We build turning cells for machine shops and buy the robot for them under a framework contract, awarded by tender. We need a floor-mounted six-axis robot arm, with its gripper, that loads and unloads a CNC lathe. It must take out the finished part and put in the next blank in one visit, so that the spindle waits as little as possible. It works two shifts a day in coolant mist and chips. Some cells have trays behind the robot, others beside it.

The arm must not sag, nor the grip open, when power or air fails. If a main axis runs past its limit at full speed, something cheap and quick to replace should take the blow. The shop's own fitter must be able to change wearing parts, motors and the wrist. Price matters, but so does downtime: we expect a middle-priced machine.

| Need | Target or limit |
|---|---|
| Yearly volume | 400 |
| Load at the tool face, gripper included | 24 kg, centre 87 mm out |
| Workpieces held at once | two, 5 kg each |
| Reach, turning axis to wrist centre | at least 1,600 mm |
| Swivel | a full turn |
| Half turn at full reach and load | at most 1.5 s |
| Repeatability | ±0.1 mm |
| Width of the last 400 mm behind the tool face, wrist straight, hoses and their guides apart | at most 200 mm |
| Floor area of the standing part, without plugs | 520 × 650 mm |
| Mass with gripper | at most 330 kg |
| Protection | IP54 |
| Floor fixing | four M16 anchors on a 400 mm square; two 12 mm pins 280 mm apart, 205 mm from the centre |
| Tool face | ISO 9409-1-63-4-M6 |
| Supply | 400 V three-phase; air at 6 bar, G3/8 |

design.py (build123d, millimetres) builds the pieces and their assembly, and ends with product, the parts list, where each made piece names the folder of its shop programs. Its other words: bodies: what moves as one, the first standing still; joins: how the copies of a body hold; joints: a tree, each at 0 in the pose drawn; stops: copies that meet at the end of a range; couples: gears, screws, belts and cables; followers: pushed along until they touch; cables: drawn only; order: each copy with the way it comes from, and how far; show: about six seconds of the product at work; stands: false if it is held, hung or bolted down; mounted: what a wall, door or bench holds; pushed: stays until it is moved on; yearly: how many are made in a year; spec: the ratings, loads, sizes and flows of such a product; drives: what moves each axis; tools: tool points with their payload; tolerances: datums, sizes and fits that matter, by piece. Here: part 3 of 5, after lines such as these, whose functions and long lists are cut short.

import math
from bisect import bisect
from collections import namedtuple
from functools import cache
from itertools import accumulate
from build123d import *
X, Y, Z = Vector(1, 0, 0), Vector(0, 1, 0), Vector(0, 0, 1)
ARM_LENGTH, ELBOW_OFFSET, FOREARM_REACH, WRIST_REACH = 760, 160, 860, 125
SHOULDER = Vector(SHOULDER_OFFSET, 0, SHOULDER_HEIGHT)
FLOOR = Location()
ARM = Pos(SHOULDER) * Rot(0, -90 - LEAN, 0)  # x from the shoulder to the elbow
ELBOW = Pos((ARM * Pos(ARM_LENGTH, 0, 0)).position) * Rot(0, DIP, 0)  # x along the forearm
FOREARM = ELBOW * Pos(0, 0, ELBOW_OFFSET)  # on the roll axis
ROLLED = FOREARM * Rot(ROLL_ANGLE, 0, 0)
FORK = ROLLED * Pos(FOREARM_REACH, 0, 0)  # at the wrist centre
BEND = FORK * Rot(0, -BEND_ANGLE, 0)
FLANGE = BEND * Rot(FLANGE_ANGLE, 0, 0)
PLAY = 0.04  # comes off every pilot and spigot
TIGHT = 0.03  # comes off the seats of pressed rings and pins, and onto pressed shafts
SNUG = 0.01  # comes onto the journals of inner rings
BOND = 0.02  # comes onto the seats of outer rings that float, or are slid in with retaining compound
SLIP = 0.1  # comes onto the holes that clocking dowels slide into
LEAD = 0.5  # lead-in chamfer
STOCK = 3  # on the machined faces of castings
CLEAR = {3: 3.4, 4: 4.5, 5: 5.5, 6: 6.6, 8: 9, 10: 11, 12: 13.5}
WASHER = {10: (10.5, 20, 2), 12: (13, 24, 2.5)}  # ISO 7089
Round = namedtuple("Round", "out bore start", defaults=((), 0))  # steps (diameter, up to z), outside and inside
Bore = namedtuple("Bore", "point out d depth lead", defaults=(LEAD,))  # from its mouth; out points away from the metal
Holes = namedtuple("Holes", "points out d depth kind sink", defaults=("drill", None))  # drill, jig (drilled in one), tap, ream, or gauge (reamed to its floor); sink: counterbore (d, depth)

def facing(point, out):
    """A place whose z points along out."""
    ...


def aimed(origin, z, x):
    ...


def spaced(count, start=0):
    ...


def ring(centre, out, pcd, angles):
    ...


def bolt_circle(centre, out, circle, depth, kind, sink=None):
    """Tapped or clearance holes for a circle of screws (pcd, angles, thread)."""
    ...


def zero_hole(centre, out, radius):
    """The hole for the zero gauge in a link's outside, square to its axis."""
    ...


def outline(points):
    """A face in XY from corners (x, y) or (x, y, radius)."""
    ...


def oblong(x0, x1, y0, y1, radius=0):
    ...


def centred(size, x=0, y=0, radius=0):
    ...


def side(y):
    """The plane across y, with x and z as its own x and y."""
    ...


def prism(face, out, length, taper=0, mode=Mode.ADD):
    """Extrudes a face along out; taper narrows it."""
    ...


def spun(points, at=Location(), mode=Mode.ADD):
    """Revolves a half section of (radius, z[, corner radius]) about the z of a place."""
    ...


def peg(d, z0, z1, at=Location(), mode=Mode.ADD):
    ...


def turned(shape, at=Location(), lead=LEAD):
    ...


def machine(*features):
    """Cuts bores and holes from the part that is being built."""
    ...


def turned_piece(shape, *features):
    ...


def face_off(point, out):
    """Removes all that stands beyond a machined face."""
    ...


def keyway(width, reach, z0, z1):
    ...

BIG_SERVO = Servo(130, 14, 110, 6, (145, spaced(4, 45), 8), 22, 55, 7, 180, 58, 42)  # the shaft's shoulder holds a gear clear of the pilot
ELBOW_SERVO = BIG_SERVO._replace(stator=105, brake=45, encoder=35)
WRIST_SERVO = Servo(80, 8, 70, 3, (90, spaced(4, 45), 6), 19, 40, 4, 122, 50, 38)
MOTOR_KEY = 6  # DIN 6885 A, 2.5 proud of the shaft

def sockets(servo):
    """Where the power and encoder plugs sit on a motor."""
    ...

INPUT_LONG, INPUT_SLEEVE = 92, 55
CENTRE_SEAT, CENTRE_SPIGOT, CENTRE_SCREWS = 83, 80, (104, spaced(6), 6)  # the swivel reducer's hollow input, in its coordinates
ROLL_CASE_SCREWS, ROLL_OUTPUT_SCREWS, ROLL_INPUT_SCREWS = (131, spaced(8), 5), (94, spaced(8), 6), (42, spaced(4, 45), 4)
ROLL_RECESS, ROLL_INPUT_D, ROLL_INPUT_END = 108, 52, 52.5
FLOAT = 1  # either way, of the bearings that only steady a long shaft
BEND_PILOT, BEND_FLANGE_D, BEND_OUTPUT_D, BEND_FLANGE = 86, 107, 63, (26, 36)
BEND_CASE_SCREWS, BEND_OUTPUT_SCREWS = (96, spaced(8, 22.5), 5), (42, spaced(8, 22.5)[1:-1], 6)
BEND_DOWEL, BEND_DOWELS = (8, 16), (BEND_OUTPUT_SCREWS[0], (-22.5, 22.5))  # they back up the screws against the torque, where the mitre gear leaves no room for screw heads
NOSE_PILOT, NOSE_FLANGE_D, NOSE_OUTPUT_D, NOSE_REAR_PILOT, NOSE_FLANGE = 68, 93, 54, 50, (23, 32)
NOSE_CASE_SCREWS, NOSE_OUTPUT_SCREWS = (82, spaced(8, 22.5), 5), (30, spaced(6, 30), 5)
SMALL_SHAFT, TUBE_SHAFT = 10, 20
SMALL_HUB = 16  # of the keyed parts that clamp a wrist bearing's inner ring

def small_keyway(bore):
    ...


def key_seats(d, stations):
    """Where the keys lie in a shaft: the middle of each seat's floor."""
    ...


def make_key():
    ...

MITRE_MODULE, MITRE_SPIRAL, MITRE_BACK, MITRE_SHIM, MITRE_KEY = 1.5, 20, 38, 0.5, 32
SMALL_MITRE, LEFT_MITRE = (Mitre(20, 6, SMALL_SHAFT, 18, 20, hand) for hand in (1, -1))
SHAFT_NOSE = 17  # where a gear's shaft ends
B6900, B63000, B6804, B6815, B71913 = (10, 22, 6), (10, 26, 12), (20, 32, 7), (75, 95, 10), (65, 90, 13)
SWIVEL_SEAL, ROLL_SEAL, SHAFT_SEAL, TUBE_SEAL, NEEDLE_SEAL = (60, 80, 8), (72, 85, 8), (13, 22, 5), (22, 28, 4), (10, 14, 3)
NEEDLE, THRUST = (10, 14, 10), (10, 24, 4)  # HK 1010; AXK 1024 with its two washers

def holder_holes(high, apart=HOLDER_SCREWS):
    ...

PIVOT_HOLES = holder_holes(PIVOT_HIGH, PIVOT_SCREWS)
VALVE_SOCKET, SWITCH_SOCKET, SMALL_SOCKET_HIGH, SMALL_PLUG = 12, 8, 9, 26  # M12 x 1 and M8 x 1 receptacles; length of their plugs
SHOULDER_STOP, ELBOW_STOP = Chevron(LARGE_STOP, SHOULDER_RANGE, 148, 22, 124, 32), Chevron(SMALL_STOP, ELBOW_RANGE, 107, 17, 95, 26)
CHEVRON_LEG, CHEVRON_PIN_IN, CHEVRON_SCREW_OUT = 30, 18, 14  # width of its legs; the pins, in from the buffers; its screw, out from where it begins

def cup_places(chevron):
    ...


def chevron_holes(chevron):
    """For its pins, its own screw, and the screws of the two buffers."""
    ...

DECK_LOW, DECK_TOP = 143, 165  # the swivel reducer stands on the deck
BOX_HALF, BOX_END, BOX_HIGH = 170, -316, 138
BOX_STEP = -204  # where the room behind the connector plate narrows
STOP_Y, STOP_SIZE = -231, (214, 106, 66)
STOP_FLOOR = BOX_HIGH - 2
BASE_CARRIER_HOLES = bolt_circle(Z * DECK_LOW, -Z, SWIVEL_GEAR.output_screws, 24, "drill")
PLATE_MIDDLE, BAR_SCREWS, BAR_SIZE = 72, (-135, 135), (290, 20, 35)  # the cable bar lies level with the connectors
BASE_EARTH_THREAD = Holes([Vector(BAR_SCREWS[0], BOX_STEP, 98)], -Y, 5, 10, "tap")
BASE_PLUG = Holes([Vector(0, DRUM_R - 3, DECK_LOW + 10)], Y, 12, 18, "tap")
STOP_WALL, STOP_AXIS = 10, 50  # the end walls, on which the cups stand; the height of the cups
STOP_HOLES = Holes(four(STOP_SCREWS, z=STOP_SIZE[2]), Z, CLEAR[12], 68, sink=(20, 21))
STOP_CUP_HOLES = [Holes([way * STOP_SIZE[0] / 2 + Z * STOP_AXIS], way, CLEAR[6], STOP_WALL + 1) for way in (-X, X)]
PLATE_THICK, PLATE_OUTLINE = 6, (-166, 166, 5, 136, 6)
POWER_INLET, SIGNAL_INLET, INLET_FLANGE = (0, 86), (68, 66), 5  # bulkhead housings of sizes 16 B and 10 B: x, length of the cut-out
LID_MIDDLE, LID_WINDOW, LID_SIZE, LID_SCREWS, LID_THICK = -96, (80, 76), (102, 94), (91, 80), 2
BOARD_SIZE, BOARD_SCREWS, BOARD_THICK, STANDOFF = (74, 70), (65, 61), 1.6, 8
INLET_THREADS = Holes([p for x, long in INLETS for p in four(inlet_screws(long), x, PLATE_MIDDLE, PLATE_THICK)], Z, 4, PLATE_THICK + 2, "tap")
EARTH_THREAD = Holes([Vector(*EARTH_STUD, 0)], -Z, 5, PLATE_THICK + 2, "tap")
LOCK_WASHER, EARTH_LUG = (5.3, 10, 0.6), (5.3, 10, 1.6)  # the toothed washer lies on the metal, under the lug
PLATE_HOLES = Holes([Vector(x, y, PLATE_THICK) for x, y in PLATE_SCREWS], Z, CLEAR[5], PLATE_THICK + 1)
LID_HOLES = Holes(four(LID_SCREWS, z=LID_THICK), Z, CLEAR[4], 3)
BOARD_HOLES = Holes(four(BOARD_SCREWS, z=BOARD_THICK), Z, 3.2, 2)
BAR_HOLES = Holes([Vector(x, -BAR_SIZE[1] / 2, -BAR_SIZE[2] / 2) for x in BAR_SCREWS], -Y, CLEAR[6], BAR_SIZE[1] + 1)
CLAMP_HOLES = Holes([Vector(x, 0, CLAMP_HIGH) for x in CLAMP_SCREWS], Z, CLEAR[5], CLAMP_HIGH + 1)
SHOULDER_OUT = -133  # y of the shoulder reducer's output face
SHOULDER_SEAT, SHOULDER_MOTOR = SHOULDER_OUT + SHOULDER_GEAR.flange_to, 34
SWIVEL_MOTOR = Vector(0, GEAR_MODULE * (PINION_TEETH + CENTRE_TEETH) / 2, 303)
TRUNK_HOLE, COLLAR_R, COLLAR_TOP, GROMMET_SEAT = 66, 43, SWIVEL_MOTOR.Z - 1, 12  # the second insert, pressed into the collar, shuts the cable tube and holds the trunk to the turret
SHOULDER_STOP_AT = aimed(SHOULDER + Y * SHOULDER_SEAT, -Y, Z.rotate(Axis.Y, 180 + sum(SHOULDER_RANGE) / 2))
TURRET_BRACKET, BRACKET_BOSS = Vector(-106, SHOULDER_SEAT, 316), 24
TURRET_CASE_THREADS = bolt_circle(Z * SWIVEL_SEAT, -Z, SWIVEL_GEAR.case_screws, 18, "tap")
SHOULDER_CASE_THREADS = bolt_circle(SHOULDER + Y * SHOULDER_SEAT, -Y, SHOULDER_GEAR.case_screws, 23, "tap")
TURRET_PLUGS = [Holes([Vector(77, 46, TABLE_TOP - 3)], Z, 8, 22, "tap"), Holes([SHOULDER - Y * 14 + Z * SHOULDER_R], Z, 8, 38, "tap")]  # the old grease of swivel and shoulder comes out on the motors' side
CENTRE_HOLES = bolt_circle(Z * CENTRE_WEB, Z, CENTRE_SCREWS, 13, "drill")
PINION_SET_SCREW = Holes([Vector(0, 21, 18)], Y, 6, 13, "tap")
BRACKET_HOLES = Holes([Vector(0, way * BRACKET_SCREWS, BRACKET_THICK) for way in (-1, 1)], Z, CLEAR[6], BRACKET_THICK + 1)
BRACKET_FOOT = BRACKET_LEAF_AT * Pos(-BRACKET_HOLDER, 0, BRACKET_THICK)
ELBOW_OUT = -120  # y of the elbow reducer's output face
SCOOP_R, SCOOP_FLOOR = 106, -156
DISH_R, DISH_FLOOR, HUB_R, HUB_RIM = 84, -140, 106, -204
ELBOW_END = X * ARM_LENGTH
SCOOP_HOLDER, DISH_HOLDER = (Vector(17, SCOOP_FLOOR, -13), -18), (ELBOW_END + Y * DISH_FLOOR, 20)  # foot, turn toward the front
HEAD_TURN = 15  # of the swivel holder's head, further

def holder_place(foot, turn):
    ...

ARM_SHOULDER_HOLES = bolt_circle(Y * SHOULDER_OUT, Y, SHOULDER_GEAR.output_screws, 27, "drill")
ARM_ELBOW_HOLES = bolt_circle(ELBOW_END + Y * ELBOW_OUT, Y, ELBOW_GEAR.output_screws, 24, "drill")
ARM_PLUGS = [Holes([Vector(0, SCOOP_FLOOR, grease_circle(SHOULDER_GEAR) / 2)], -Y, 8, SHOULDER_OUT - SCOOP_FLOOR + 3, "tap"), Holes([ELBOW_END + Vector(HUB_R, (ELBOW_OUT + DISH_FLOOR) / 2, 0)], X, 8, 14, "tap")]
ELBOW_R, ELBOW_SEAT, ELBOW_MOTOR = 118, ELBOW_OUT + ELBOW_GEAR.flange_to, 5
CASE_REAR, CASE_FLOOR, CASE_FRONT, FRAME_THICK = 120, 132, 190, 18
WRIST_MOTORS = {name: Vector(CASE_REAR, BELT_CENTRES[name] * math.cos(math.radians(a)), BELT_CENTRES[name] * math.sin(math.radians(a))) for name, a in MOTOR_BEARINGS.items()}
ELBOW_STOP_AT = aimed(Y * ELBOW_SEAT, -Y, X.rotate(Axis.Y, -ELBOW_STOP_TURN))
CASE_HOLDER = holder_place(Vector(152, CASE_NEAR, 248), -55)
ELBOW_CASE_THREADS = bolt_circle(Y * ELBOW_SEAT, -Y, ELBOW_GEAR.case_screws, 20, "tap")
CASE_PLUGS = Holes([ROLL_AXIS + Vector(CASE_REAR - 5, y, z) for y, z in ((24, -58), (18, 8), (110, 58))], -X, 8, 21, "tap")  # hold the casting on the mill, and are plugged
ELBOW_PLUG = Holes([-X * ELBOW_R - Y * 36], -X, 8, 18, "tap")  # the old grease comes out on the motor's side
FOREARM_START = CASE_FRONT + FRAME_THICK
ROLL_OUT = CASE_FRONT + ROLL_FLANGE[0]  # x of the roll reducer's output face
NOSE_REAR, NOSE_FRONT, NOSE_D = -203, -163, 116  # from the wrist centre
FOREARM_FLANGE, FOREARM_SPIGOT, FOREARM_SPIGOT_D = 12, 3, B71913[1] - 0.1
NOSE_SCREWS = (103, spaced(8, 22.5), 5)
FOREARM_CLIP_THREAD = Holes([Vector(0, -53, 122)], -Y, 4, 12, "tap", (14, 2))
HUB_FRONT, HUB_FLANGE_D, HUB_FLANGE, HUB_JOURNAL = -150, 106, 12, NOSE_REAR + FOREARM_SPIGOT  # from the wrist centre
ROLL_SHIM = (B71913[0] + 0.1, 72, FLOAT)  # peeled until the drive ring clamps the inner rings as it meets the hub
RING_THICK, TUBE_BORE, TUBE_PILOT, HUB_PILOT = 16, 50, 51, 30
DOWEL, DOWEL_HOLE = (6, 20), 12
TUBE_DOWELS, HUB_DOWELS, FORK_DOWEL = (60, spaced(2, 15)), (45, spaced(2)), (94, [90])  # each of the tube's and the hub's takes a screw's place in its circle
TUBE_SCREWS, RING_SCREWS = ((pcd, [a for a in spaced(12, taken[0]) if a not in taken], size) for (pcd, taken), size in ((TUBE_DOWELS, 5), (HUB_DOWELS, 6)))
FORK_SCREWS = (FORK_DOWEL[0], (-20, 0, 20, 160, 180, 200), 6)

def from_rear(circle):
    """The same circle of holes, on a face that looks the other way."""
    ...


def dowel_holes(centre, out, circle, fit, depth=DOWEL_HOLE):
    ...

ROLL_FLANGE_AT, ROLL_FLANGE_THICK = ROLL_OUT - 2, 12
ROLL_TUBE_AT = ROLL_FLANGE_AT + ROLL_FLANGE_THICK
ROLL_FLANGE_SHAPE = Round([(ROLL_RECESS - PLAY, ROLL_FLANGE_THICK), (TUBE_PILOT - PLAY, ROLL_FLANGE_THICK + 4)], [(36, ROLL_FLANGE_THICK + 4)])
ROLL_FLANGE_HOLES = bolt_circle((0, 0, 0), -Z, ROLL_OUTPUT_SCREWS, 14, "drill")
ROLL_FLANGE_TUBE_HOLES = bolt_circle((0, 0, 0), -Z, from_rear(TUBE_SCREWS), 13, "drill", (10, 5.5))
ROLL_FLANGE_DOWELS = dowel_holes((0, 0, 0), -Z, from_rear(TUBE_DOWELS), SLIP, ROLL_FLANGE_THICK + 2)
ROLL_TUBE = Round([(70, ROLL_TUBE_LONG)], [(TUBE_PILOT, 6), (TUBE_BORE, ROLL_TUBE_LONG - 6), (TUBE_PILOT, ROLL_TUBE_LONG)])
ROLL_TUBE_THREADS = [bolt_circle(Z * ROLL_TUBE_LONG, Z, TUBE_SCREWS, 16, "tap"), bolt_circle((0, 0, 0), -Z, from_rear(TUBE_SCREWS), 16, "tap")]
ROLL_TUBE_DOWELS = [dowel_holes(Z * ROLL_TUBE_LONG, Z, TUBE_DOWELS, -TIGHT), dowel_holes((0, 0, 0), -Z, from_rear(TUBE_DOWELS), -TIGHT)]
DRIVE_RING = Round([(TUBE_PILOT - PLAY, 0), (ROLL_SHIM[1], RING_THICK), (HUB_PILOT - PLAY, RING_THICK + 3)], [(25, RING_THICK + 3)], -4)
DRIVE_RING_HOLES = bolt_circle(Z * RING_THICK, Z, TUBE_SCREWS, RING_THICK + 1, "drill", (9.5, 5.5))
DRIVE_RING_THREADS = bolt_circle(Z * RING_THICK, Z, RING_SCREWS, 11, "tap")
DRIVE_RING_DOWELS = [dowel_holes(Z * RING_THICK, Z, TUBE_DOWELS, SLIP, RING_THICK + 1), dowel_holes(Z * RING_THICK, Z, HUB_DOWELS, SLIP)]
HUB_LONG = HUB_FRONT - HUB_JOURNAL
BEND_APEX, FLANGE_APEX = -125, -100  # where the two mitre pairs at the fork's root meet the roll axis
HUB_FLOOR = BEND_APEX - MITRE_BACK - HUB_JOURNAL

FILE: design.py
ROLL_HUB = Round([(B71913[0], ROLL_SHIM[2] + 2 * B71913[2]), (ROLL_SEAL[0], HUB_LONG - HUB_FLANGE), (HUB_FLANGE_D - PLAY, HUB_LONG)],
                 [(HUB_PILOT, 5), (25, HUB_FLOOR - B6804[2] - TUBE_SEAL[2]), (TUBE_SEAL[1], HUB_FLOOR - B6804[2]), (B6804[1] + BOND, HUB_FLOOR), (60, HUB_LONG)])
HUB_RING_HOLES = bolt_circle((0, 0, 0), -Z, RING_SCREWS, HUB_FLOOR + 1, "drill")
HUB_DOWEL_HOLES = dowel_holes((0, 0, 0), -Z, HUB_DOWELS, -TIGHT)
HUB_FORK_THREADS = bolt_circle(Z * HUB_LONG, Z, FORK_SCREWS, HUB_FLANGE + 2, "tap")
HUB_FORK_DOWEL = dowel_holes(Z * HUB_LONG, Z, FORK_DOWEL, -TIGHT, HUB_FLANGE + 1)
NOSE_LONG = NOSE_FRONT - NOSE_REAR
NOSE_HOUSING = Round([(NOSE_D, NOSE_LONG)], [(B71913[1] + BOND, FOREARM_SPIGOT + 2 * (FLOAT + B71913[2])), (ROLL_SEAL[1], NOSE_LONG)])
NOSE_THREADS = bolt_circle((0, 0, 0), -Z, NOSE_SCREWS, 15, "tap")
GUIDE_WAY, ROLL_ZERO_ANGLE = X.rotate(Axis.Z, -100), 45  # from the top toward the near side
NOSE_CLIP_THREAD = Holes([GUIDE_WAY * NOSE_D / 2 + Z * 26], GUIDE_WAY, 4, 8, "tap")
NOSE_ZERO = zero_hole(Z * 32, X.rotate(Axis.Z, ROLL_ZERO_ANGLE), NOSE_D / 2)


def retainers(point, out, bearing, angles=(90, 270)):
    """Tapped holes for the flanged screws whose rims keep a bearing's outer ring."""
    return Holes(ring(point, out, bearing[1] + 7, angles), out, 4, 9, "tap")


def make_roll_flange():
    return turned_piece(ROLL_FLANGE_SHAPE, ROLL_FLANGE_HOLES, ROLL_FLANGE_TUBE_HOLES, ROLL_FLANGE_DOWELS)


def make_roll_tube():
    return turned_piece(ROLL_TUBE, *ROLL_TUBE_THREADS, *ROLL_TUBE_DOWELS)


def make_drive_ring():
    return turned_piece(DRIVE_RING, DRIVE_RING_HOLES, DRIVE_RING_THREADS, *DRIVE_RING_DOWELS)


def make_roll_hub():
    return turned_piece(ROLL_HUB, HUB_RING_HOLES, HUB_DOWEL_HOLES, HUB_FORK_THREADS, HUB_FORK_DOWEL)


def make_nose_housing():
    return turned_piece(NOSE_HOUSING, NOSE_THREADS, NOSE_CLIP_THREAD, NOSE_ZERO)


# Pulleys for 5 mm pitch HTD belts, 9 wide
BELT_PITCH, BELT_WIDE, BELT_THICK, PULLEY_FACE, PULLEY_RIM = 5, 9, 1.7, 11, 1.5
GROOVE_R, GROOVE_DEEP, GROOVE_FLANK, GROOVE_TIP = 1.65, 2.2, 6, 0.5  # the H5M groove of ISO 13050: root radius, depth, flank angle, tip radius
DRIVE_TEETH, ROLL_TEETH, WRIST_TEETH = 28, 40, 20
BELT_PLANES = {"Flange": 135, "Bend": 149, "Roll": 163}  # x of each belt's teeth in the belt case
Pulley = namedtuple("Pulley", "shape teeth face")  # face: z from, to


def tip_d(teeth):
    return round(teeth * BELT_PITCH / math.pi - 1.14, 1)


def rim_d(teeth):
    return round(tip_d(teeth) + 5)


def groove(teeth):
    """One tooth space, opening along x."""
    r, lean = tip_d(teeth) / 2, math.radians(GROOVE_FLANK)
    apex, crest = r - GROOVE_DEEP + GROOVE_R - GROOVE_R / math.sin(lean), r - 0.05
    half = (crest - apex) * math.tan(lean)
    rim = [(crest, half, GROOVE_TIP), (crest, half + GROOVE_TIP, 0), (r + 1, half + GROOVE_TIP, 0)]
    return outline([(apex, 0, GROOVE_R), *rim, *((x, -y, radius) for x, y, radius in rim[::-1])])


def grooved(pulley):
    space = Pos(0, 0, pulley.face[0]) * groove(pulley.teeth)
    extrude([Rot(0, 0, a) * space for a in spaced(pulley.teeth)], amount=pulley.face[1] - pulley.face[0], dir=Z, mode=Mode.SUBTRACT)


def motor_pulley(name):
    """In its motor's coordinates."""
    face = BELT_PLANES[name] - CASE_REAR
    end = face + PULLEY_FACE
    return Pulley(Round([(34, face - PULLEY_RIM), (rim_d(DRIVE_TEETH), face), (tip_d(DRIVE_TEETH), end)], [(WRIST_SERVO.shaft, end)], WRIST_SERVO.shoulder), DRIVE_TEETH, (face, end))


MOTOR_KEYWAY = WRIST_SERVO.shaft / 2 + 2.8
MOTOR_PULLEY_SET_SCREW = Holes([Vector(0, 17, 8.5)], Y, 4, 10, "tap")
ROLL_INPUT_AT = ROLL_OUT - ROLL_INPUT_END
ROLL_PULLEY_SEAT = ROLL_INPUT_AT - BELT_PLANES["Roll"]
ROLL_PULLEY = Pulley(Round([(tip_d(ROLL_TEETH), PULLEY_FACE), (rim_d(ROLL_TEETH), ROLL_PULLEY_SEAT + 1.5)], [(29, ROLL_PULLEY_SEAT), (ROLL_INPUT_D, ROLL_PULLEY_SEAT + 1.5)]), ROLL_TEETH, (0, PULLEY_FACE))
ROLL_PULLEY_HOLES = bolt_circle((0, 0, 0), -Z, ROLL_INPUT_SCREWS, 15, "drill", (8, 7))
TUBE_PULLEY_LONG = ROLL_INPUT_AT + FLOAT - BELT_PLANES["Bend"]
TUBE_PULLEY = Pulley(Round([(tip_d(DRIVE_TEETH), PULLEY_FACE), (rim_d(DRIVE_TEETH), PULLEY_FACE + PULLEY_RIM), (26, TUBE_PULLEY_LONG)], [(TUBE_SHAFT, TUBE_PULLEY_LONG)]), DRIVE_TEETH, (0, PULLEY_FACE))
SHAFT_PULLEY_LONG = 12.9
SHAFT_PULLEY = Pulley(Round([(tip_d(DRIVE_TEETH), PULLEY_FACE), (rim_d(DRIVE_TEETH), SHAFT_PULLEY_LONG)], [(SMALL_SHAFT, SHAFT_PULLEY_LONG)]), DRIVE_TEETH, (0, PULLEY_FACE))
TUBE_PULLEY_SET_SCREW, SHAFT_PULLEY_SET_SCREW = (Holes([Vector(0, 22, PULLEY_FACE / 2)], Y, 4, deep, "tap") for deep in (14, 19))
CHEEK_FACE, WRIST_BELT, SHAFT_END = 66, 71, 82  # from the roll axis
WRIST_PULLEY = Pulley(Round([(SMALL_HUB, WRIST_BELT - PULLEY_RIM), (rim_d(WRIST_TEETH), WRIST_BELT), (tip_d(WRIST_TEETH), SHAFT_END)], [(SMALL_SHAFT, SHAFT_END)], CHEEK_FACE), WRIST_TEETH, (WRIST_BELT, SHAFT_END))
PULLEY_WASHER = (4.5, rim_d(WRIST_TEETH), 1.5)


def pulley_piece(pulley, *features, key=None):
    with BuildPart() as piece:
        turned(pulley.shape, lead=0.3)
        grooved(pulley)
        if key:
            keyway(*key, pulley.shape.start, pulley.shape.out[-1][1])
        machine(*features)
    return piece.part


def make_roll_motor_pulley():
    return pulley_piece(motor_pulley("Roll"), MOTOR_PULLEY_SET_SCREW, key=(MOTOR_KEY, MOTOR_KEYWAY))


def make_bend_motor_pulley():
    return pulley_piece(motor_pulley("Bend"), MOTOR_PULLEY_SET_SCREW, key=(MOTOR_KEY, MOTOR_KEYWAY))


def make_flange_motor_pulley():
    return pulley_piece(motor_pulley("Flange"), MOTOR_PULLEY_SET_SCREW, key=(MOTOR_KEY, MOTOR_KEYWAY))


def make_roll_pulley():
    return pulley_piece(ROLL_PULLEY, ROLL_PULLEY_HOLES)


def make_tube_pulley():
    return pulley_piece(TUBE_PULLEY, TUBE_PULLEY_SET_SCREW, key=small_keyway(TUBE_SHAFT))


def make_shaft_pulley():
    return pulley_piece(SHAFT_PULLEY, SHAFT_PULLEY_SET_SCREW, key=small_keyway(SMALL_SHAFT))


@cache
def make_wrist_pulley():
    return pulley_piece(WRIST_PULLEY, key=small_keyway(SMALL_SHAFT))


@cache
def make_pulley_washer():
    with BuildPart() as washer:
        Cylinder(PULLEY_WASHER[1] / 2, PULLEY_WASHER[2], align=(Align.CENTER, Align.CENTER, Align.MIN))
        Hole(PULLEY_WASHER[0] / 2)
    return washer.part


def belt_loop(wheels):
    """A closed run round wheels (centre, radius), anticlockwise; one with a negative radius lies on its outside."""
    spans, edges = [], []
    for (a, r), (b, s) in zip(wheels, wheels[1:] + wheels[:1]):
        out = (b - a).normalized().rotate(Axis.Z, -math.degrees(math.acos((r - s) / (b - a).length)))
        spans.append((a + out * r, b + out * s))
    for (start, end), (following, _) in zip(spans, spans[1:] + spans[:1]):
        edges += [Edge.make_line(start, end), Edge.make_tangent_arc(end, end - start, following)]
    return Wire(edges)


def make_belt(teeth, other_teeth, centres, *idlers):
    # Its back, as it lies on the tips of two pulleys along x, without teeth
    def loop(more):
        return belt_loop([(Vector(), tip_d(teeth) / 2 + more), *((p, more - BELT_THICK - B63000[1] / 2 - 0.02) for p in idlers), (X * centres, tip_d(other_teeth) / 2 + more)])
    with BuildPart() as belt:
        prism(Pos(0, 0, (PULLEY_FACE - BELT_WIDE) / 2) * Face(loop(BELT_THICK), [loop(0.02)]), Z, BELT_WIDE)
    return belt.part


# The bend tube and the flange shaft, one inside the other on the roll axis. The tube's front bearing locates both; its rear one floats on a wave washer.
# Two needle bearings stand well in from the tube's ends, so that the shaft whirls only above 7600 rpm.
# The gear room's grease is kept in by a seal round the tube, behind that bearing, and one inside it, behind the front needles; another keeps the needles' grease off the belts. Own z: forward from the rear end
TUBE_GEAR_AT, THRUST_AT = BEND_APEX - MITRE_BACK, FLANGE_APEX - MITRE_BACK - THRUST[2] - 0.1
BEND_TUBE_LONG = FOREARM_REACH + THRUST_AT - BELT_PLANES["Bend"]
TUBE_SHOULDERS = TUBE_PULLEY_LONG + B6804[2], FOREARM_REACH + TUBE_GEAR_AT - B6804[2] - BELT_PLANES["Bend"]
NEEDLE_SEAT, NEEDLE_DEEP, PULLEY_KEY = NEEDLE[1] - TIGHT / 2, 90, 6.5
NEEDLES = (2 * PULLEY_KEY, NEEDLE_DEEP - NEEDLE[2], BEND_TUBE_LONG - NEEDLE_DEEP, BEND_TUBE_LONG - NEEDLE[2])
NEEDLE_SEALS = [NEEDLES[k] - NEEDLE_SEAL[2] for k in (0, -1)]
BEND_TUBE = Round([(TUBE_SHAFT - PLAY / 2, TUBE_PULLEY_LONG), (TUBE_SHAFT + SNUG, TUBE_SHOULDERS[0]), (23, TUBE_SHOULDERS[1] - 2 * TUBE_SEAL[2]), (TUBE_SEAL[0], TUBE_SHOULDERS[1]),
                   (TUBE_SHAFT + SNUG, TUBE_SHOULDERS[1] + B6804[2]), (TUBE_SHAFT - PLAY / 2, BEND_TUBE_LONG)],
                  [(NEEDLE_SEAT, NEEDLE_DEEP), (13, BEND_TUBE_LONG - NEEDLE_DEEP), (NEEDLE_SEAT, BEND_TUBE_LONG)])
NEEDLE_SEATS = [Holes([Z * z], way, NEEDLE_SEAT, NEEDLE_DEEP + 0.5, "ream") for z, way in ((0, -Z), (BEND_TUBE_LONG, Z))]
TUBE_KEYS = key_seats(TUBE_SHAFT, (PULLEY_KEY, FOREARM_REACH + BEND_APEX - MITRE_KEY - BELT_PLANES["Bend"]))
FLANGE_SHAFT = Round([(SMALL_SHAFT, FOREARM_REACH + FLANGE_APEX - SHAFT_NOSE - BELT_PLANES["Flange"])])
FLANGE_SHAFT_KEYS = key_seats(SMALL_SHAFT, (PULLEY_KEY, FOREARM_REACH + FLANGE_APEX - MITRE_KEY - BELT_PLANES["Flange"]))


def keyed_shaft(shape, keys, *features, lead=0.3):
    key = make_key()
    with BuildPart() as shaft:
        turned(shape, lead=lead)
        add([place * key for place in keys], mode=Mode.SUBTRACT)
        machine(*features)
    return shaft.part


def make_bend_tube():
    return keyed_shaft(BEND_TUBE, TUBE_KEYS, *NEEDLE_SEATS)


def make_flange_shaft():
    return keyed_shaft(FLANGE_SHAFT, FLANGE_SHAFT_KEYS, lead=LEAD)


# ================================================================ wrist (origin at the wrist centre)
# Four like shafts carry a mitre gear each. The three that lead to a belt have a lip seal inside their outer bearing. Own origin: the gear's apex
SHAFT_BEARINGS = MITRE_BACK, CHEEK_FACE - B6900[2]
WRIST_SHAFT = Round([(SMALL_SHAFT - PLAY / 2, MITRE_BACK), (SMALL_SHAFT + SNUG / 2, MITRE_BACK + B6900[2]), (SHAFT_SEAL[0], SHAFT_BEARINGS[1]), (SMALL_SHAFT + SNUG / 2, CHEEK_FACE), (SMALL_SHAFT - PLAY / 2, SHAFT_END - 0.5)], start=SHAFT_NOSE)
SHAFT_KEYS = key_seats(SMALL_SHAFT, (MITRE_KEY, (CHEEK_FACE + SHAFT_END) / 2))
SHAFT_THREAD = Holes([Z * (SHAFT_END - 0.5)], Z, 4, 10, "tap")


@cache
def make_wrist_shaft():
    return keyed_shaft(WRIST_SHAFT, SHAFT_KEYS, SHAFT_THREAD)


# Each wrist belt is a tooth longer than its pulleys need. A ball bearing on its back takes this up: its eccentric is turned with a spanner and clamped by its screw. Own z: out from the cheek
IDLER_THROW, IDLER_FOOT, IDLER_FLATS, END_WASHER = 1.5, 4.5, 12, (4.3, 12, 1)
IDLERS = {Y: Vector(-57.5, 12.7), -Y: Vector(-57.5, 14.8)}  # on each cheek's face
ECCENTRIC = Round([(14, IDLER_FOOT), (B63000[0] - PLAY / 2, IDLER_FOOT + B63000[2] - 0.3)])
ECCENTRIC_HOLE = Holes([-X * IDLER_THROW], -Z, CLEAR[4], 18)


@cache
def make_idler_eccentric():
    with BuildPart() as eccentric:
        turned(ECCENTRIC, lead=0.3)
        for way in (Y, -Y):
            face_off(way * IDLER_FLATS / 2, way)
        machine(ECCENTRIC_HOLE)
    return eccentric.part


CHEEK_R, CHEEK_HALF, CHEEK_INSIDE, CHEEK_HUB = 64, 33, 53, 28
FORK_REAR, FORK_THROAT, FORK_ROOT_R = HUB_FRONT - 2, -72, 56
FORK_ROOM = [(-175, -27), (-115, -27, 20), (-80, -17, 12), (-80, 17, 12), (-115, 27, 20), (-175, 27)]
BODY_HALF = 26
BEND_OUT = BODY_HALF - 2  # y of the bend reducer's output face
TRUNNION_BEARING = 31
COVER_HIGH, COVER_DEEP, COVER_EDGE = 24, 21, 6
COVER_SCREWS = [(p.X, p.Y) for p in ring((0, 0, 0), Z, 117, (0, 105, -105))] + [(-128, way * 27) for way in (-1, 1)]
JACKS = {Y: BEND_APEX, -Y: FLANGE_APEX}

FORK_RECESS = Bore(X * FORK_REAR, -X, HUB_FLANGE_D, 2)
FORK_FLANGE, FORK_POCKET = 10, (-28, 28, 38, 70, 6)  # the wrist comes off by six screws, in a pocket above and one below its root
FORK_HUB_HOLES = bolt_circle(X * HUB_FRONT, -X, FORK_SCREWS, FORK_FLANGE + 1, "drill")
FORK_DOWEL_HOLE = dowel_holes(X * HUB_FRONT, -X, from_rear(FORK_DOWEL), SLIP)
FORK_REDUCER_WELL = Bore(Y * CHEEK_FACE, Y, BEND_FLANGE_D + 1, CHEEK_FACE - BEND_OUT - BEND_FLANGE[0])
FORK_REDUCER_PILOT = Bore(Y * (BEND_OUT + BEND_FLANGE[0]), Y, BEND_PILOT, 23)
FORK_REDUCER_THREADS = bolt_circle(FORK_REDUCER_PILOT.point, Y, BEND_CASE_SCREWS, 12, "tap")
FORK_BEARING_WELL = Bore(-Y * CHEEK_FACE, -Y, B6815[1] + 3, CHEEK_FACE - TRUNNION_BEARING - B6815[2] - 1)
FORK_BEARING_SEAT = Bore(-Y * (TRUNNION_BEARING + B6815[2] + 1), -Y, B6815[1] + BOND, B6815[2] + 1)
FORK_BEARING_LIP = Bore(-Y * TRUNNION_BEARING, -Y, 89, 4, 0)
FORK_JACK_SEATS = {way: Bore(X * x + way * CHEEK_FACE, way, B6900[1], CHEEK_FACE - MITRE_BACK) for way, x in JACKS.items()}
FORK_JACK_HOLES = {way: Holes([X * x + way * CHEEK_FACE], way, 19, 32) for way, x in JACKS.items()}
FORK_RETAINERS = {way: retainers(X * x + way * CHEEK_FACE, way, B6900, (0, 180)) for way, x in JACKS.items()}
FORK_COVER_THREADS = {way: Holes([Vector(x, 0, z) + way * CHEEK_FACE for x, z in COVER_SCREWS], way, 4, 9.5, "tap") for way in JACKS}
FORK_IDLER_THREADS = {way: Holes([(facing(way * CHEEK_FACE, way) * Pos(p - X * IDLER_THROW)).position], way, 4, 9.5, "tap") for way, p in IDLERS.items()}
FORK_PLUGS = {way: Holes([-X * 122 + way * FORK_POCKET[2]], way, 8, 15, "tap") for way in (Z, -Z)}  # grease goes in on one side of the gears and out on the other
FORK_ZEROS = [zero_hole(X * (FORK_REAR + 7), Z.rotate(Axis.X, ROLL_ZERO_ANGLE), FORK_ROOT_R), zero_hole(-Y * 40, Z, CHEEK_R + 1)]


def screw_pocket(way):
    """The floor of the pocket on one side of the fork's root."""
    y0, y1, floor, long, corner = FORK_POCKET
    return Pos(way * floor) * oblong(HUB_FRONT + FORK_FLANGE, HUB_FRONT + long, y0, y1, corner)


def keyhole(r, half, rear, corner):
    """The outline of a cheek: a disc on the bend axis and an arm back to the root."""
    with BuildSketch() as shape:
        Circle(r)
        add(outline([(rear, -half, corner), (0, -half), (0, half), (rear, half, corner)]))
        fillet(shape.vertices().filter_by(lambda v: -r < v.X < -1), 30)
    return shape.sketch.face()


@cache
def fork_outside():
    """Before the throat between the cheeks is cored out."""
    grown = CHEEK_FACE * math.tan(math.radians(1.1))
    with BuildPart() as fork:
        for way in JACKS:
            prism(Plane.XZ * keyhole(CHEEK_R + grown, CHEEK_HALF + grown, FORK_REAR - 4, 14), way, CHEEK_FACE + STOCK, 1.1)
        spun([(0, FORK_REAR - 5), (FORK_ROOT_R, FORK_REAR - 2), (FORK_ROOT_R, FORK_REAR + 16, 15), (30, -94), (0, -94)], facing((0, 0, 0), X))
    return fork.part


@cache
def fork_rooms():
    """The cores of the throat and of the gear room in the root."""
    with BuildPart() as throat:
        prism(side(-CHEEK_INSIDE) * outline([(-106, -90), (90, -90), (90, 90), (-106, 90), (-106, 36), (FORK_THROAT, 33, 31), (FORK_THROAT, -33, 31), (-106, -36)]), Y, 2 * CHEEK_INSIDE)
        for way in JACKS:
            peg(2 * CHEEK_R + 2.6, CHEEK_HUB, CHEEK_FACE, facing((0, 0, 0), way), Mode.SUBTRACT)
        spun([(0, FORK_REAR), (FORK_ROOT_R, FORK_REAR), (FORK_ROOT_R, FORK_REAR + 16, 15), (30, -94), (0, -94)], facing((0, 0, 0), X), Mode.SUBTRACT)
        peg(80, -CHEEK_FACE - 10, CHEEK_FACE + 10, facing((0, 0, 0), Y))
    with BuildPart() as root:
        prism(side(-36) * outline(FORK_ROOM), Y, 72)
        fillet(root.edges().filter_by(lambda e: abs(e.center().Y) > 35 and e.center().X > -174), 5)
    return throat.part, root.part


def make_wrist_fork():
    with BuildPart() as fork:
        add(fork_outside())
        add(list(fork_rooms()), mode=Mode.SUBTRACT)
        face_off(X * FORK_REAR, -X)
        for way in JACKS:
            face_off(way * CHEEK_FACE, way)
            machine(FORK_JACK_HOLES[way], FORK_JACK_SEATS[way], FORK_RETAINERS[way], FORK_COVER_THREADS[way], FORK_IDLER_THREADS[way])
        for way in (Z, -Z):
            prism(screw_pocket(way), way, FORK_ROOT_R, mode=Mode.SUBTRACT)
        machine(FORK_REDUCER_WELL, FORK_REDUCER_PILOT, FORK_REDUCER_THREADS, FORK_BEARING_WELL, FORK_BEARING_SEAT, FORK_BEARING_LIP)
        machine(FORK_RECESS, FORK_HUB_HOLES, FORK_DOWEL_HOLE, *FORK_PLUGS.values(), *FORK_ZEROS)
    return fork.part


COVER_OUTLINE, COVER_POCKET = (CHEEK_R, CHEEK_HALF, FORK_REAR, 12), (53.5, 21.5, -146, 14)
COVER_HOLES = Holes([Vector(x, y, COVER_HIGH) for x, y in COVER_SCREWS], Z, CLEAR[4], 26, sink=(8, 7))
COVER_IDLER_ROOM = Bore(IDLERS[-Y] - X * IDLER_THROW, -Z, B63000[1] + 2 * IDLER_THROW + 2, COVER_DEEP, 0)


@cache
def make_cheek_cover():
    with BuildPart() as cover:
        prism(keyhole(*COVER_OUTLINE), Z, COVER_HIGH)
        fillet(cover.edges().group_by(Axis.Z)[-1], COVER_EDGE)
        prism(keyhole(*COVER_POCKET), Z, COVER_DEEP, mode=Mode.SUBTRACT)
        machine(COVER_IDLER_ROOM, COVER_HOLES)
    return cover.part


# Bend body: x toward the flange
BODY_R, BODY_D, BODY_FRONT = 40, 100, 78
BODY_BLANK = Round([(BODY_D, BODY_FRONT)], [(0, 24), (19, MITRE_BACK), (B6900[1], CHEEK_FACE), (NOSE_REAR_PILOT, BODY_FRONT)], -BODY_R - 1)
TRUNNION_SCREWS = (65, spaced(6, 30), 5)

BODY_WELL = Bore(-Y * BODY_HALF, -Y, 54, BODY_HALF + 18)
BODY_RECESS = Bore(Y * BODY_HALF, Y, BEND_OUTPUT_D, BODY_HALF - BEND_OUT)
BODY_OUTPUT_HOLES = bolt_circle(Y * BEND_OUT, Y, BEND_OUTPUT_SCREWS, 8, "drill")
BODY_DOWEL_PLAY, BODY_DOWEL_POSITION = 0.05, 0.03  # the recess centres the body, and both dowels go in with any reducer
BODY_DOWEL_HOLES = Holes(ring(Y * BEND_OUT, Y, *BEND_DOWELS), Y, BEND_DOWEL[0] + BODY_DOWEL_PLAY, 8, "ream")
BODY_TRUNNION_THREADS = bolt_circle(-Y * BODY_HALF, -Y, TRUNNION_SCREWS, 11, "tap")
BODY_CASE_THREADS = bolt_circle(X * BODY_FRONT, X, NOSE_CASE_SCREWS, 14, "tap")
BODY_RETAINERS = retainers(X * CHEEK_FACE, X, B6900, (0, 180))
BODY_MESH = MITRE_MODULE * SMALL_MITRE.teeth / 2  # x of the mitre gears' mesh
BODY_PLUGS = [Holes([X * BODY_MESH + way * BODY_R], way, 8, 22, "tap") for way in (Z, -Z)]  # grease goes into the well on one side of the teeth and out on the other
BODY_ZERO = zero_hole((0, 0, 0), Z, BODY_R)
BODY_SIDE = [(-BODY_R, -BODY_R, BODY_R), (CHEEK_FACE, -BODY_R, 9), (CHEEK_FACE, -60), (90, -60), (90, 60), (CHEEK_FACE, 60), (CHEEK_FACE, BODY_R, 9), (-BODY_R, BODY_R, BODY_R)]


def make_bend_body():
    with BuildPart() as body:
        turned(BODY_BLANK, facing((0, 0, 0), X))
        prism(side(-60) * outline(BODY_SIDE), Y, 120, mode=Mode.INTERSECT)
        for way in JACKS:
            prism(side(way.Y * BODY_HALF) * oblong(-60, CHEEK_FACE, -60, 60), way, 40, mode=Mode.SUBTRACT)
        machine(BODY_WELL, BODY_RECESS, BODY_OUTPUT_HOLES, BODY_DOWEL_HOLES, BODY_TRUNNION_THREADS, BODY_CASE_THREADS, BODY_RETAINERS, *BODY_PLUGS, BODY_ZERO)
    return body.part


# Trunnion: own z from the wrist centre toward the near cheek
TRUNNION_LIP = TRUNNION_BEARING + B6815[2] + 6
TRUNNION = Round([(BODY_WELL.d - PLAY, BODY_HALF), (B6815[0] + SNUG, TRUNNION_BEARING + B6815[2]), (81, TRUNNION_LIP), (38, CHEEK_FACE)], [(30, 35), (19, MITRE_BACK), (B6900[1], CHEEK_FACE)], BODY_HALF - 3)
TRUNNION_HOLES = bolt_circle(Z * TRUNNION_LIP, Z, TRUNNION_SCREWS, 23, "drill")
TRUNNION_RETAINERS = retainers(Z * CHEEK_FACE, Z, B6900)


def make_trunnion():
    return turned_piece(TRUNNION, TRUNNION_HOLES, TRUNNION_RETAINERS)


# Nose cap and tool flange: own z along the flange axis, from the wrist centre
NOSE_OUT = BODY_FRONT + NOSE_FLANGE[1]  # the flange reducer's output face
CAP_SEAT, CAP_END = NOSE_OUT - NOSE_FLANGE[0], NOSE_OUT - 3
NOSE_CAP = Round([(BODY_D, CAP_END)], [(NOSE_FLANGE_D + 0.5, CAP_SEAT), (NOSE_PILOT, CAP_END)], BODY_FRONT + 0.5)
CAP_HOLES = bolt_circle(Z * CAP_END, Z, NOSE_CASE_SCREWS, 22, "drill", (10, 9))
TOOL_SCREWS, TOOL_PILOT = (63, spaced(4, 45), 6), 40  # ISO 9409-1-63-4-M6
TOOL_D, TOOL_FLOOR = 80, NOSE_OUT + 4  # the floor shuts the reducer's grease in
TOOL_FLANGE = Round([(TOOL_D - PLAY, WRIST_REACH)], [(NOSE_OUTPUT_D, NOSE_OUT), (0, TOOL_FLOOR), (TOOL_PILOT, WRIST_REACH)], NOSE_OUT - 2)
TOOL_FLANGE_HOLES = bolt_circle(Z * TOOL_FLOOR, Z, NOSE_OUTPUT_SCREWS, 6, "drill")
TOOL_THREADS = bolt_circle(Z * WRIST_REACH, Z, TOOL_SCREWS, 10, "tap")
TOOL_PIN_HOLE = Holes(ring(Z * WRIST_REACH, Z, TOOL_SCREWS[0], [0]), Z, 6, 7, "ream")
CAP_ZERO, TOOL_ZERO = zero_hole(Z * (CAP_END - 7), -Y, BODY_D / 2), zero_hole(Z * (WRIST_REACH - 8), -Y, TOOL_D / 2)


def make_nose_cap():
    return turned_piece(NOSE_CAP, CAP_HOLES, CAP_ZERO)


def make_tool_flange():
    return turned_piece(TOOL_FLANGE, TOOL_FLANGE_HOLES, TOOL_THREADS, TOOL_PIN_HOLE, TOOL_ZERO)


# ================================================================ double gripper (own z: away from the flange; x along the plate)
GRIPPER_PLATE, GRIPPER_SPAN = (340, 100, 16), 118
GRIPPER_D, GRIPPER_HIGH, GRIPPER_SCREWS = 98, 44, (76, spaced(3, 60), 6)
JAW_FROM, JAW_TO, JAW_WIDE, JAW_TOP, JAW_STROKE = 16, 52, 18, 47, (-3, 7)
FINGER_SCREWS, FINGER_WIDE = (36, 46), 14
FINGER_FOOT = 18
FINGER = [(12, 0), (52, 0), (52, FINGER_FOOT, 3), (26, FINGER_FOOT, 5), (22, 116, 3), (12, 116)]
CENTRING_DISC = Round([(TOOL_PILOT - PLAY, 0), (TOOL_PILOT + TIGHT, 4)], start=-5)  # pressed into the plate
GRIPPER_SPIGOT = 30
GRIPPER_PORTS, GRIPPER_SWITCH = [Vector(-66, y, 14) for y in (-12, 12)], Vector(-58, 0, 30)  # mouths of the check valves and of the jaw switch
PLATE_CENTRING = Bore(Vector(), -Z, TOOL_PILOT, 4)
PLATE_PIN_HOLE = Holes(ring((0, 0, 0), -Z, TOOL_SCREWS[0], [0]), -Z, 6 - TIGHT, 7, "ream")
PLATE_TOOL_HOLES = bolt_circle(Z * GRIPPER_PLATE[2], Z, TOOL_SCREWS, 18, "drill", (11, 8))
GRIPPER_PLACES = [Rot(0, 0, a) * Pos(GRIPPER_SPAN, 0, GRIPPER_PLATE[2]) for a in (0, 180)]
PLATE_GRIPPER_SEATS = [Bore(p.position, Z, GRIPPER_SPIGOT, 3) for p in GRIPPER_PLACES]
GRIPPER_THREADS = bolt_circle((0, 0, 0), -Z, GRIPPER_SCREWS, 13, "tap")
PLATE_GRIPPER_HOLES = Holes([(place * Pos(p - Z * GRIPPER_PLATE[2])).position for place in GRIPPER_PLACES for p in GRIPPER_THREADS.points], -Z, CLEAR[6], 18, sink=(11, 7))
PLATE_CLIP_THREAD = Holes([Vector(74, -42, GRIPPER_PLATE[2])], Z, 4, 9, "tap")
JAW_THREADS = Holes([Vector(x, 0, JAW_TOP) for x in FINGER_SCREWS], Z, 5, 10, "tap")
FINGER_HOLES = Holes([Vector(x, 0, FINGER_WIDE / 2) for x in FINGER_SCREWS], -Y, CLEAR[5], FINGER_FOOT + 2)


def make_gripper_plate():
    with BuildPart() as plate:
        prism(centred(GRIPPER_PLATE, radius=8), Z, GRIPPER_PLATE[2])
        machine(PLATE_CENTRING, PLATE_PIN_HOLE, PLATE_TOOL_HOLES, PLATE_GRIPPER_HOLES, *PLATE_GRIPPER_SEATS, PLATE_CLIP_THREAD)
    return plate.part


def make_centring_disc():
    return turned_piece(CENTRING_DISC)


def jaw_section(play):
    half = JAW_WIDE / 2 + play
    right = [(half + 4, 29 - play), (half + 4, 36 + play), (half, 36 + play), (half, JAW_TOP)]
    return outline(right + [(-y, z) for y, z in right[::-1]])


@cache
def make_gripper_body():
    with BuildPart() as body:
        turned(Round([(GRIPPER_SPIGOT - PLAY, 0), (GRIPPER_D, GRIPPER_HIGH)], start=-2.5), lead=1)
        for turn in spaced(3):
            place = Rot(0, 0, turn)
            prism(place * Plane.YZ.offset(JAW_FROM + JAW_STROKE[0]).location * jaw_section(0.05), Plane(place).x_dir, 50, mode=Mode.SUBTRACT)
        for port in GRIPPER_PORTS:
            turned(Round([(14, -7), (9, 0)], start=-24), facing(port, -X))
        peg(SWITCH_SOCKET, -12, 0, facing(GRIPPER_SWITCH, -X))
        machine(GRIPPER_THREADS)
    return body.part


@cache
def make_base_jaw():
    with BuildPart() as jaw:
        prism(Plane.YZ.offset(JAW_FROM) * jaw_section(0), X, JAW_TO - JAW_FROM)
        machine(JAW_THREADS)
    return jaw.part


@cache
def make_finger():
    """Lying on its side: x outward, y along the finger."""
    with BuildPart() as finger:
        prism(outline(FINGER), Z, FINGER_WIDE)
        machine(FINGER_HOLES)
    return finger.part


# ================================================================ places
PLATE = facing(Y * BOX_END, -Y)
LID = PLATE * Pos(LID_MIDDLE, PLATE_MIDDLE, PLATE_THICK)
BOARD = LID * facing(Z * (LID_THICK - STANDOFF), -Z)
STOP, BAR = Pos(0, STOP_Y, STOP_FLOOR), Pos(0, BOX_STEP - BAR_SIZE[1] / 2, PLATE_MIDDLE)
SWIVEL_UNIT, GROMMET = Pos(0, 0, DECK_TOP), Pos(0, 0, SWIVEL_MOTOR.Z - 1 - GROMMET_SEAT) * Rot(0, 0, 180)
SHOULDER_UNIT, SHOULDER_CARRIER = Pos(SHOULDER) * facing(Y * SHOULDER_OUT, Y), ARM * facing(Y * SHOULDER_OUT, Y)
ELBOW_UNIT, ELBOW_CARRIER = ELBOW * facing(Y * ELBOW_OUT, Y), ARM * facing(ELBOW_END + Y * ELBOW_OUT, Y)
BRACKET = facing(TURRET_BRACKET, -Y)
HOLDERS = [BRACKET * BRACKET_FOOT, ARM * holder_place(*SCOOP_HOLDER), ELBOW * CASE_HOLDER]
PIVOT = ARM * holder_place(*DISH_HOLDER)
PIVOT_HEAD = PIVOT * Rot(0, 0, -HEAD_TURN)
FRAME = FOREARM * Plane.YZ.offset(CASE_FRONT).location
ROLL_UNIT, ROLL_OUTPUT = FOREARM * facing(X * ROLL_OUT, -X), ROLLED * facing(X * ROLL_OUT, -X)
FOREARM_AT = FOREARM * facing(X * FOREARM_START, X)
NOSE = FOREARM * facing(X * (FOREARM_REACH + NOSE_REAR), X)
GUIDE = NOSE * aimed(NOSE_CLIP_THREAD.points[0], GUIDE_WAY, Z)
ROLL_FLANGE_PLACE, ROLL_TUBE_PLACE = ROLLED * facing(X * ROLL_FLANGE_AT, X), ROLLED * facing(X * ROLL_TUBE_AT, X)
HUB = FORK * facing(X * HUB_JOURNAL, X)
RING = HUB * Pos(0, 0, -RING_THICK)
ROLL_PULLEY_PLACE = FOREARM * facing(X * BELT_PLANES["Roll"], X)
TUBE = ROLLED * aimed(X * BELT_PLANES["Bend"], X, Z)
SHAFT = ROLLED * aimed(X * BELT_PLANES["Flange"], X, -Y)
TUBE_GEAR, SHAFT_GEAR = FORK * aimed(X * BEND_APEX, -X, Z), FORK * aimed(X * FLANGE_APEX, -X, -Y)
BEND_JACK, FLANGE_JACK = (FORK * aimed(X * x, way, way.cross(X)) for way, x in JACKS.items())
CROSS, INPUT, BEND_INPUT = BEND * facing((0, 0, 0), -Y), BEND * facing((0, 0, 0), X), FORK * facing((0, 0, 0), Y)
WRIST_SHAFTS = [BEND_JACK, FLANGE_JACK, CROSS, INPUT]
WRIST_PULLEYS = [BEND_JACK, FLANGE_JACK, CROSS, BEND_INPUT]
SMALL_MITRES = [SHAFT_GEAR, FLANGE_JACK, CROSS, INPUT]
KEYS = [place * seat for place in WRIST_SHAFTS for seat in SHAFT_KEYS] + [TUBE * seat for seat in TUBE_KEYS] + [SHAFT * seat for seat in FLANGE_SHAFT_KEYS]
BEND_UNIT, BEND_OUTPUT = FORK * facing(Y * BEND_OUT, Y), BEND * facing(Y * BEND_OUT, Y)
COVERS = [FORK * facing(way * CHEEK_FACE, way) for way in JACKS]
IDLER_PLACES = [cheek * Pos(p) for cheek, p in zip(COVERS, IDLERS.values())]
NOSE_UNIT, NOSE_OUTPUT = BEND * facing(X * NOSE_OUT, -X), FLANGE * facing(X * NOSE_OUT, -X)
TOOL = FLANGE * facing((0, 0, 0), X)
HAND = TOOL * Pos(0, 0, WRIST_REACH)
JAWS = [HAND * place * Rot(0, 0, turn) for place in GRIPPER_PLACES for turn in spaced(3)]
CLIPS = [FOREARM_AT * aimed(FOREARM_CLIP_THREAD.points[0] + Y * FOREARM_CLIP_THREAD.sink[1], -Y, -Z), HAND * aimed(PLATE_CLIP_THREAD.points[0], Z, X) * Rot(0, 0, 180)]
CHEVRONS = [(SHOULDER_STOP, SHOULDER_STOP_AT), (ELBOW_STOP, ELBOW * ELBOW_STOP_AT)]
CUPS = [STOP * facing(holes.points[0] - holes.out * STOP_WALL, -holes.out) for holes in STOP_CUP_HOLES] + [place * cup for chevron, place in CHEVRONS for cup in cup_places(chevron)]

# Each motor: its size, the place of its rotor, the turn of its case that points the sockets, and the link that carries it
Motor = namedtuple("Motor", "servo place turn link")
MOTORS = {
    "Swivel": Motor(BIG_SERVO, facing(SWIVEL_MOTOR, -Z), 90, "turret"),
    "Shoulder": Motor(BIG_SERVO, facing(SHOULDER + Y * SHOULDER_MOTOR, -Y), 180, "turret"),
    "Elbow": Motor(ELBOW_SERVO, ELBOW * facing(Y * ELBOW_MOTOR, -Y), 180, "forearm"),
    **{name: Motor(WRIST_SERVO, FOREARM * facing(WRIST_MOTORS[name], X), turn, "forearm") for name, turn in (("Roll", -90), ("Bend", -90), ("Flange", 180))}}
CASES = {name: m.place * Rot(0, 0, m.turn) for name, m in MOTORS.items()}
PLUG_TURNS = {"Swivel": 180, "Shoulder": -90, "Elbow": 180, "Roll": -90, "Bend": -90, "Flange": -90}
PLUGS = [[CASES[name] * sockets(m.servo)[k] * Rot(0, 0, PLUG_TURNS[name]) for name, m in MOTORS.items()] for k in (0, 1)]
CASE_BELTS = {name: FOREARM * aimed(X * x, X, Vector(0, WRIST_MOTORS[name].Y, WRIST_MOTORS[name].Z)) for name, x in BELT_PLANES.items()}
WRIST_BELTS = [FORK * facing(way * WRIST_BELT, way) for way in JACKS]


def seats(place, holes, lift=0):
    """Where the screws of a set of holes bear: in their counterbores, or lifted by what they clamp."""
    drop = holes.sink[1] if holes.sink else 0
    return [place * facing(p + holes.out * (lift - drop), holes.out) for p in holes.points]


def tips(place, features, sunk):
    return [seat for holes in features for seat in seats(place, holes, -sunk)]


def motor_seats(*names):
    return [seat for name in names for seat in seats(MOTORS[name].place, bolt_circle((0, 0, 0), -Z, MOTORS[name].servo.screws, 0, "drill"), MOTORS[name].servo.flange)]


EARTHS = seats(PLATE, EARTH_THREAD) + seats(FLOOR, BASE_EARTH_THREAD)
WASHERS = {12: seats(ARM, ARM_SHOULDER_HOLES._replace(out=-Y), SHOULDER_OUT - SCOOP_FLOOR), 10: seats(ARM, ARM_ELBOW_HOLES._replace(out=-Y), ELBOW_OUT - DISH_FLOOR)}
DOWELS = tips(ROLL_TUBE_PLACE, ROLL_TUBE_DOWELS, DOWEL[1] / 2) + tips(HUB, [HUB_DOWEL_HOLES, HUB_FORK_DOWEL], DOWEL[1] / 2)

CAP, BUTTON, FLANGED, GRUB = "ISO4762", "ISO7380", "ISO 7380-2", "ISO4026"
SCREWS = {  # name: standard, thread, length, seats
    "Swivel carrier screw": (CAP, 12, 40, seats(FLOOR, BASE_CARRIER_HOLES)),
    "Swivel case screw": (CAP, 10, 35, seats(FLOOR, TURRET_CASE_THREADS, 20)),
    "Centre gear screw": (CAP, 6, 20, seats(SWIVEL_UNIT * Pos(0, 0, CENTRE_SEAT), CENTRE_HOLES)),
    "Stop block screw": (CAP, 12, 65, seats(STOP, STOP_HOLES)),
    "Swivel buffer screw": (CAP, 6, 60, [place * facing(-Z * STOP_WALL, -Z) for place in CUPS[:2]]),
    "Shoulder buffer screw": (CAP, 6, 80, [place * facing(-Z * CHEVRON_LEG, -Z) for place in CUPS[2:4]]),
    "Elbow buffer screw": (CAP, 6, 70, [place * facing(-Z * CHEVRON_LEG, -Z) for place in CUPS[4:]]),
    "Stop bracket screw": (CAP, 10, 35, [seat for chevron, place in CHEVRONS for seat in seats(place, chevron_holes(chevron)[1])]),
    "Cable bar screw": (CAP, 6, 30, seats(BAR, BAR_HOLES)),
    "Cable clamp screw": (CAP, 5, 45, seats(BAR, CLAMP_HOLES)),
    "Plate screw": (CAP, 5, 16, seats(PLATE, PLATE_HOLES)),
    "Inlet screw": (CAP, 4, 10, seats(PLATE, INLET_THREADS, INLET_FLANGE)),
    "Lid screw": (BUTTON, 4, 8, seats(LID, LID_HOLES)),
    "Board screw": (BUTTON, 3, 6, seats(BOARD, BOARD_HOLES)),
    "Earth screw": (CAP, 5, 8, [place * Pos(0, 0, LOCK_WASHER[2] + EARTH_LUG[2]) for place in EARTHS]),
    "Main motor screw": (CAP, 8, 30, motor_seats("Swivel", "Shoulder", "Elbow")),
    "Wrist motor screw": (FLANGED, 5, 20, motor_seats("Roll", "Bend", "Flange")),
    "Pinion set screw": (GRUB, 6, 10, tips(MOTORS["Swivel"].place, [PINION_SET_SCREW], PLAY / 4)),
    "Input gear screw": (CAP, 8, 60, [MOTORS[name].place * Pos(0, 0, BIG_SERVO.shoulder + INPUT_LONG) for name in ("Shoulder", "Elbow")]),
    "Shoulder case screw": (CAP, 10, 40, seats(FLOOR, SHOULDER_CASE_THREADS, 20)),
    "Shoulder carrier screw": (CAP, 12, 45, [place * Pos(0, 0, WASHER[12][2]) for place in WASHERS[12]]),
    "Elbow case screw": (CAP, 8, 30, seats(ELBOW, ELBOW_CASE_THREADS, 16)),
    "Elbow carrier screw": (CAP, 10, 35, [place * Pos(0, 0, WASHER[10][2]) for place in WASHERS[10]]),
    "Grease plug": (GRUB, 8, 8, tips(FLOOR, TURRET_PLUGS, 2) + tips(ARM, ARM_PLUGS, 1) + tips(ELBOW, [ELBOW_PLUG], 2) + tips(FORK, FORK_PLUGS.values(), 0.5) + tips(BEND, BODY_PLUGS, 0.5)),
    "Base grease plug": (GRUB, 12, 12, tips(FLOOR, [BASE_PLUG], 2)),
    "Belt case plug": (GRUB, 8, 8, tips(ELBOW, [CASE_PLUGS], 3)),
    "Bracket screw": (CAP, 6, 16, seats(BRACKET, BRACKET_HOLES)),
    "Bracket holder screw": (CAP, 6, 20, seats(HOLDERS[0], holder_holes(80))),
    "Holder screw": (CAP, 6, 25, [seat for place in HOLDERS[1:] for seat in seats(place, holder_holes(80))]),
    "Holder foot screw": (CAP, 6, 25, seats(PIVOT, PIVOT_HOLES)),
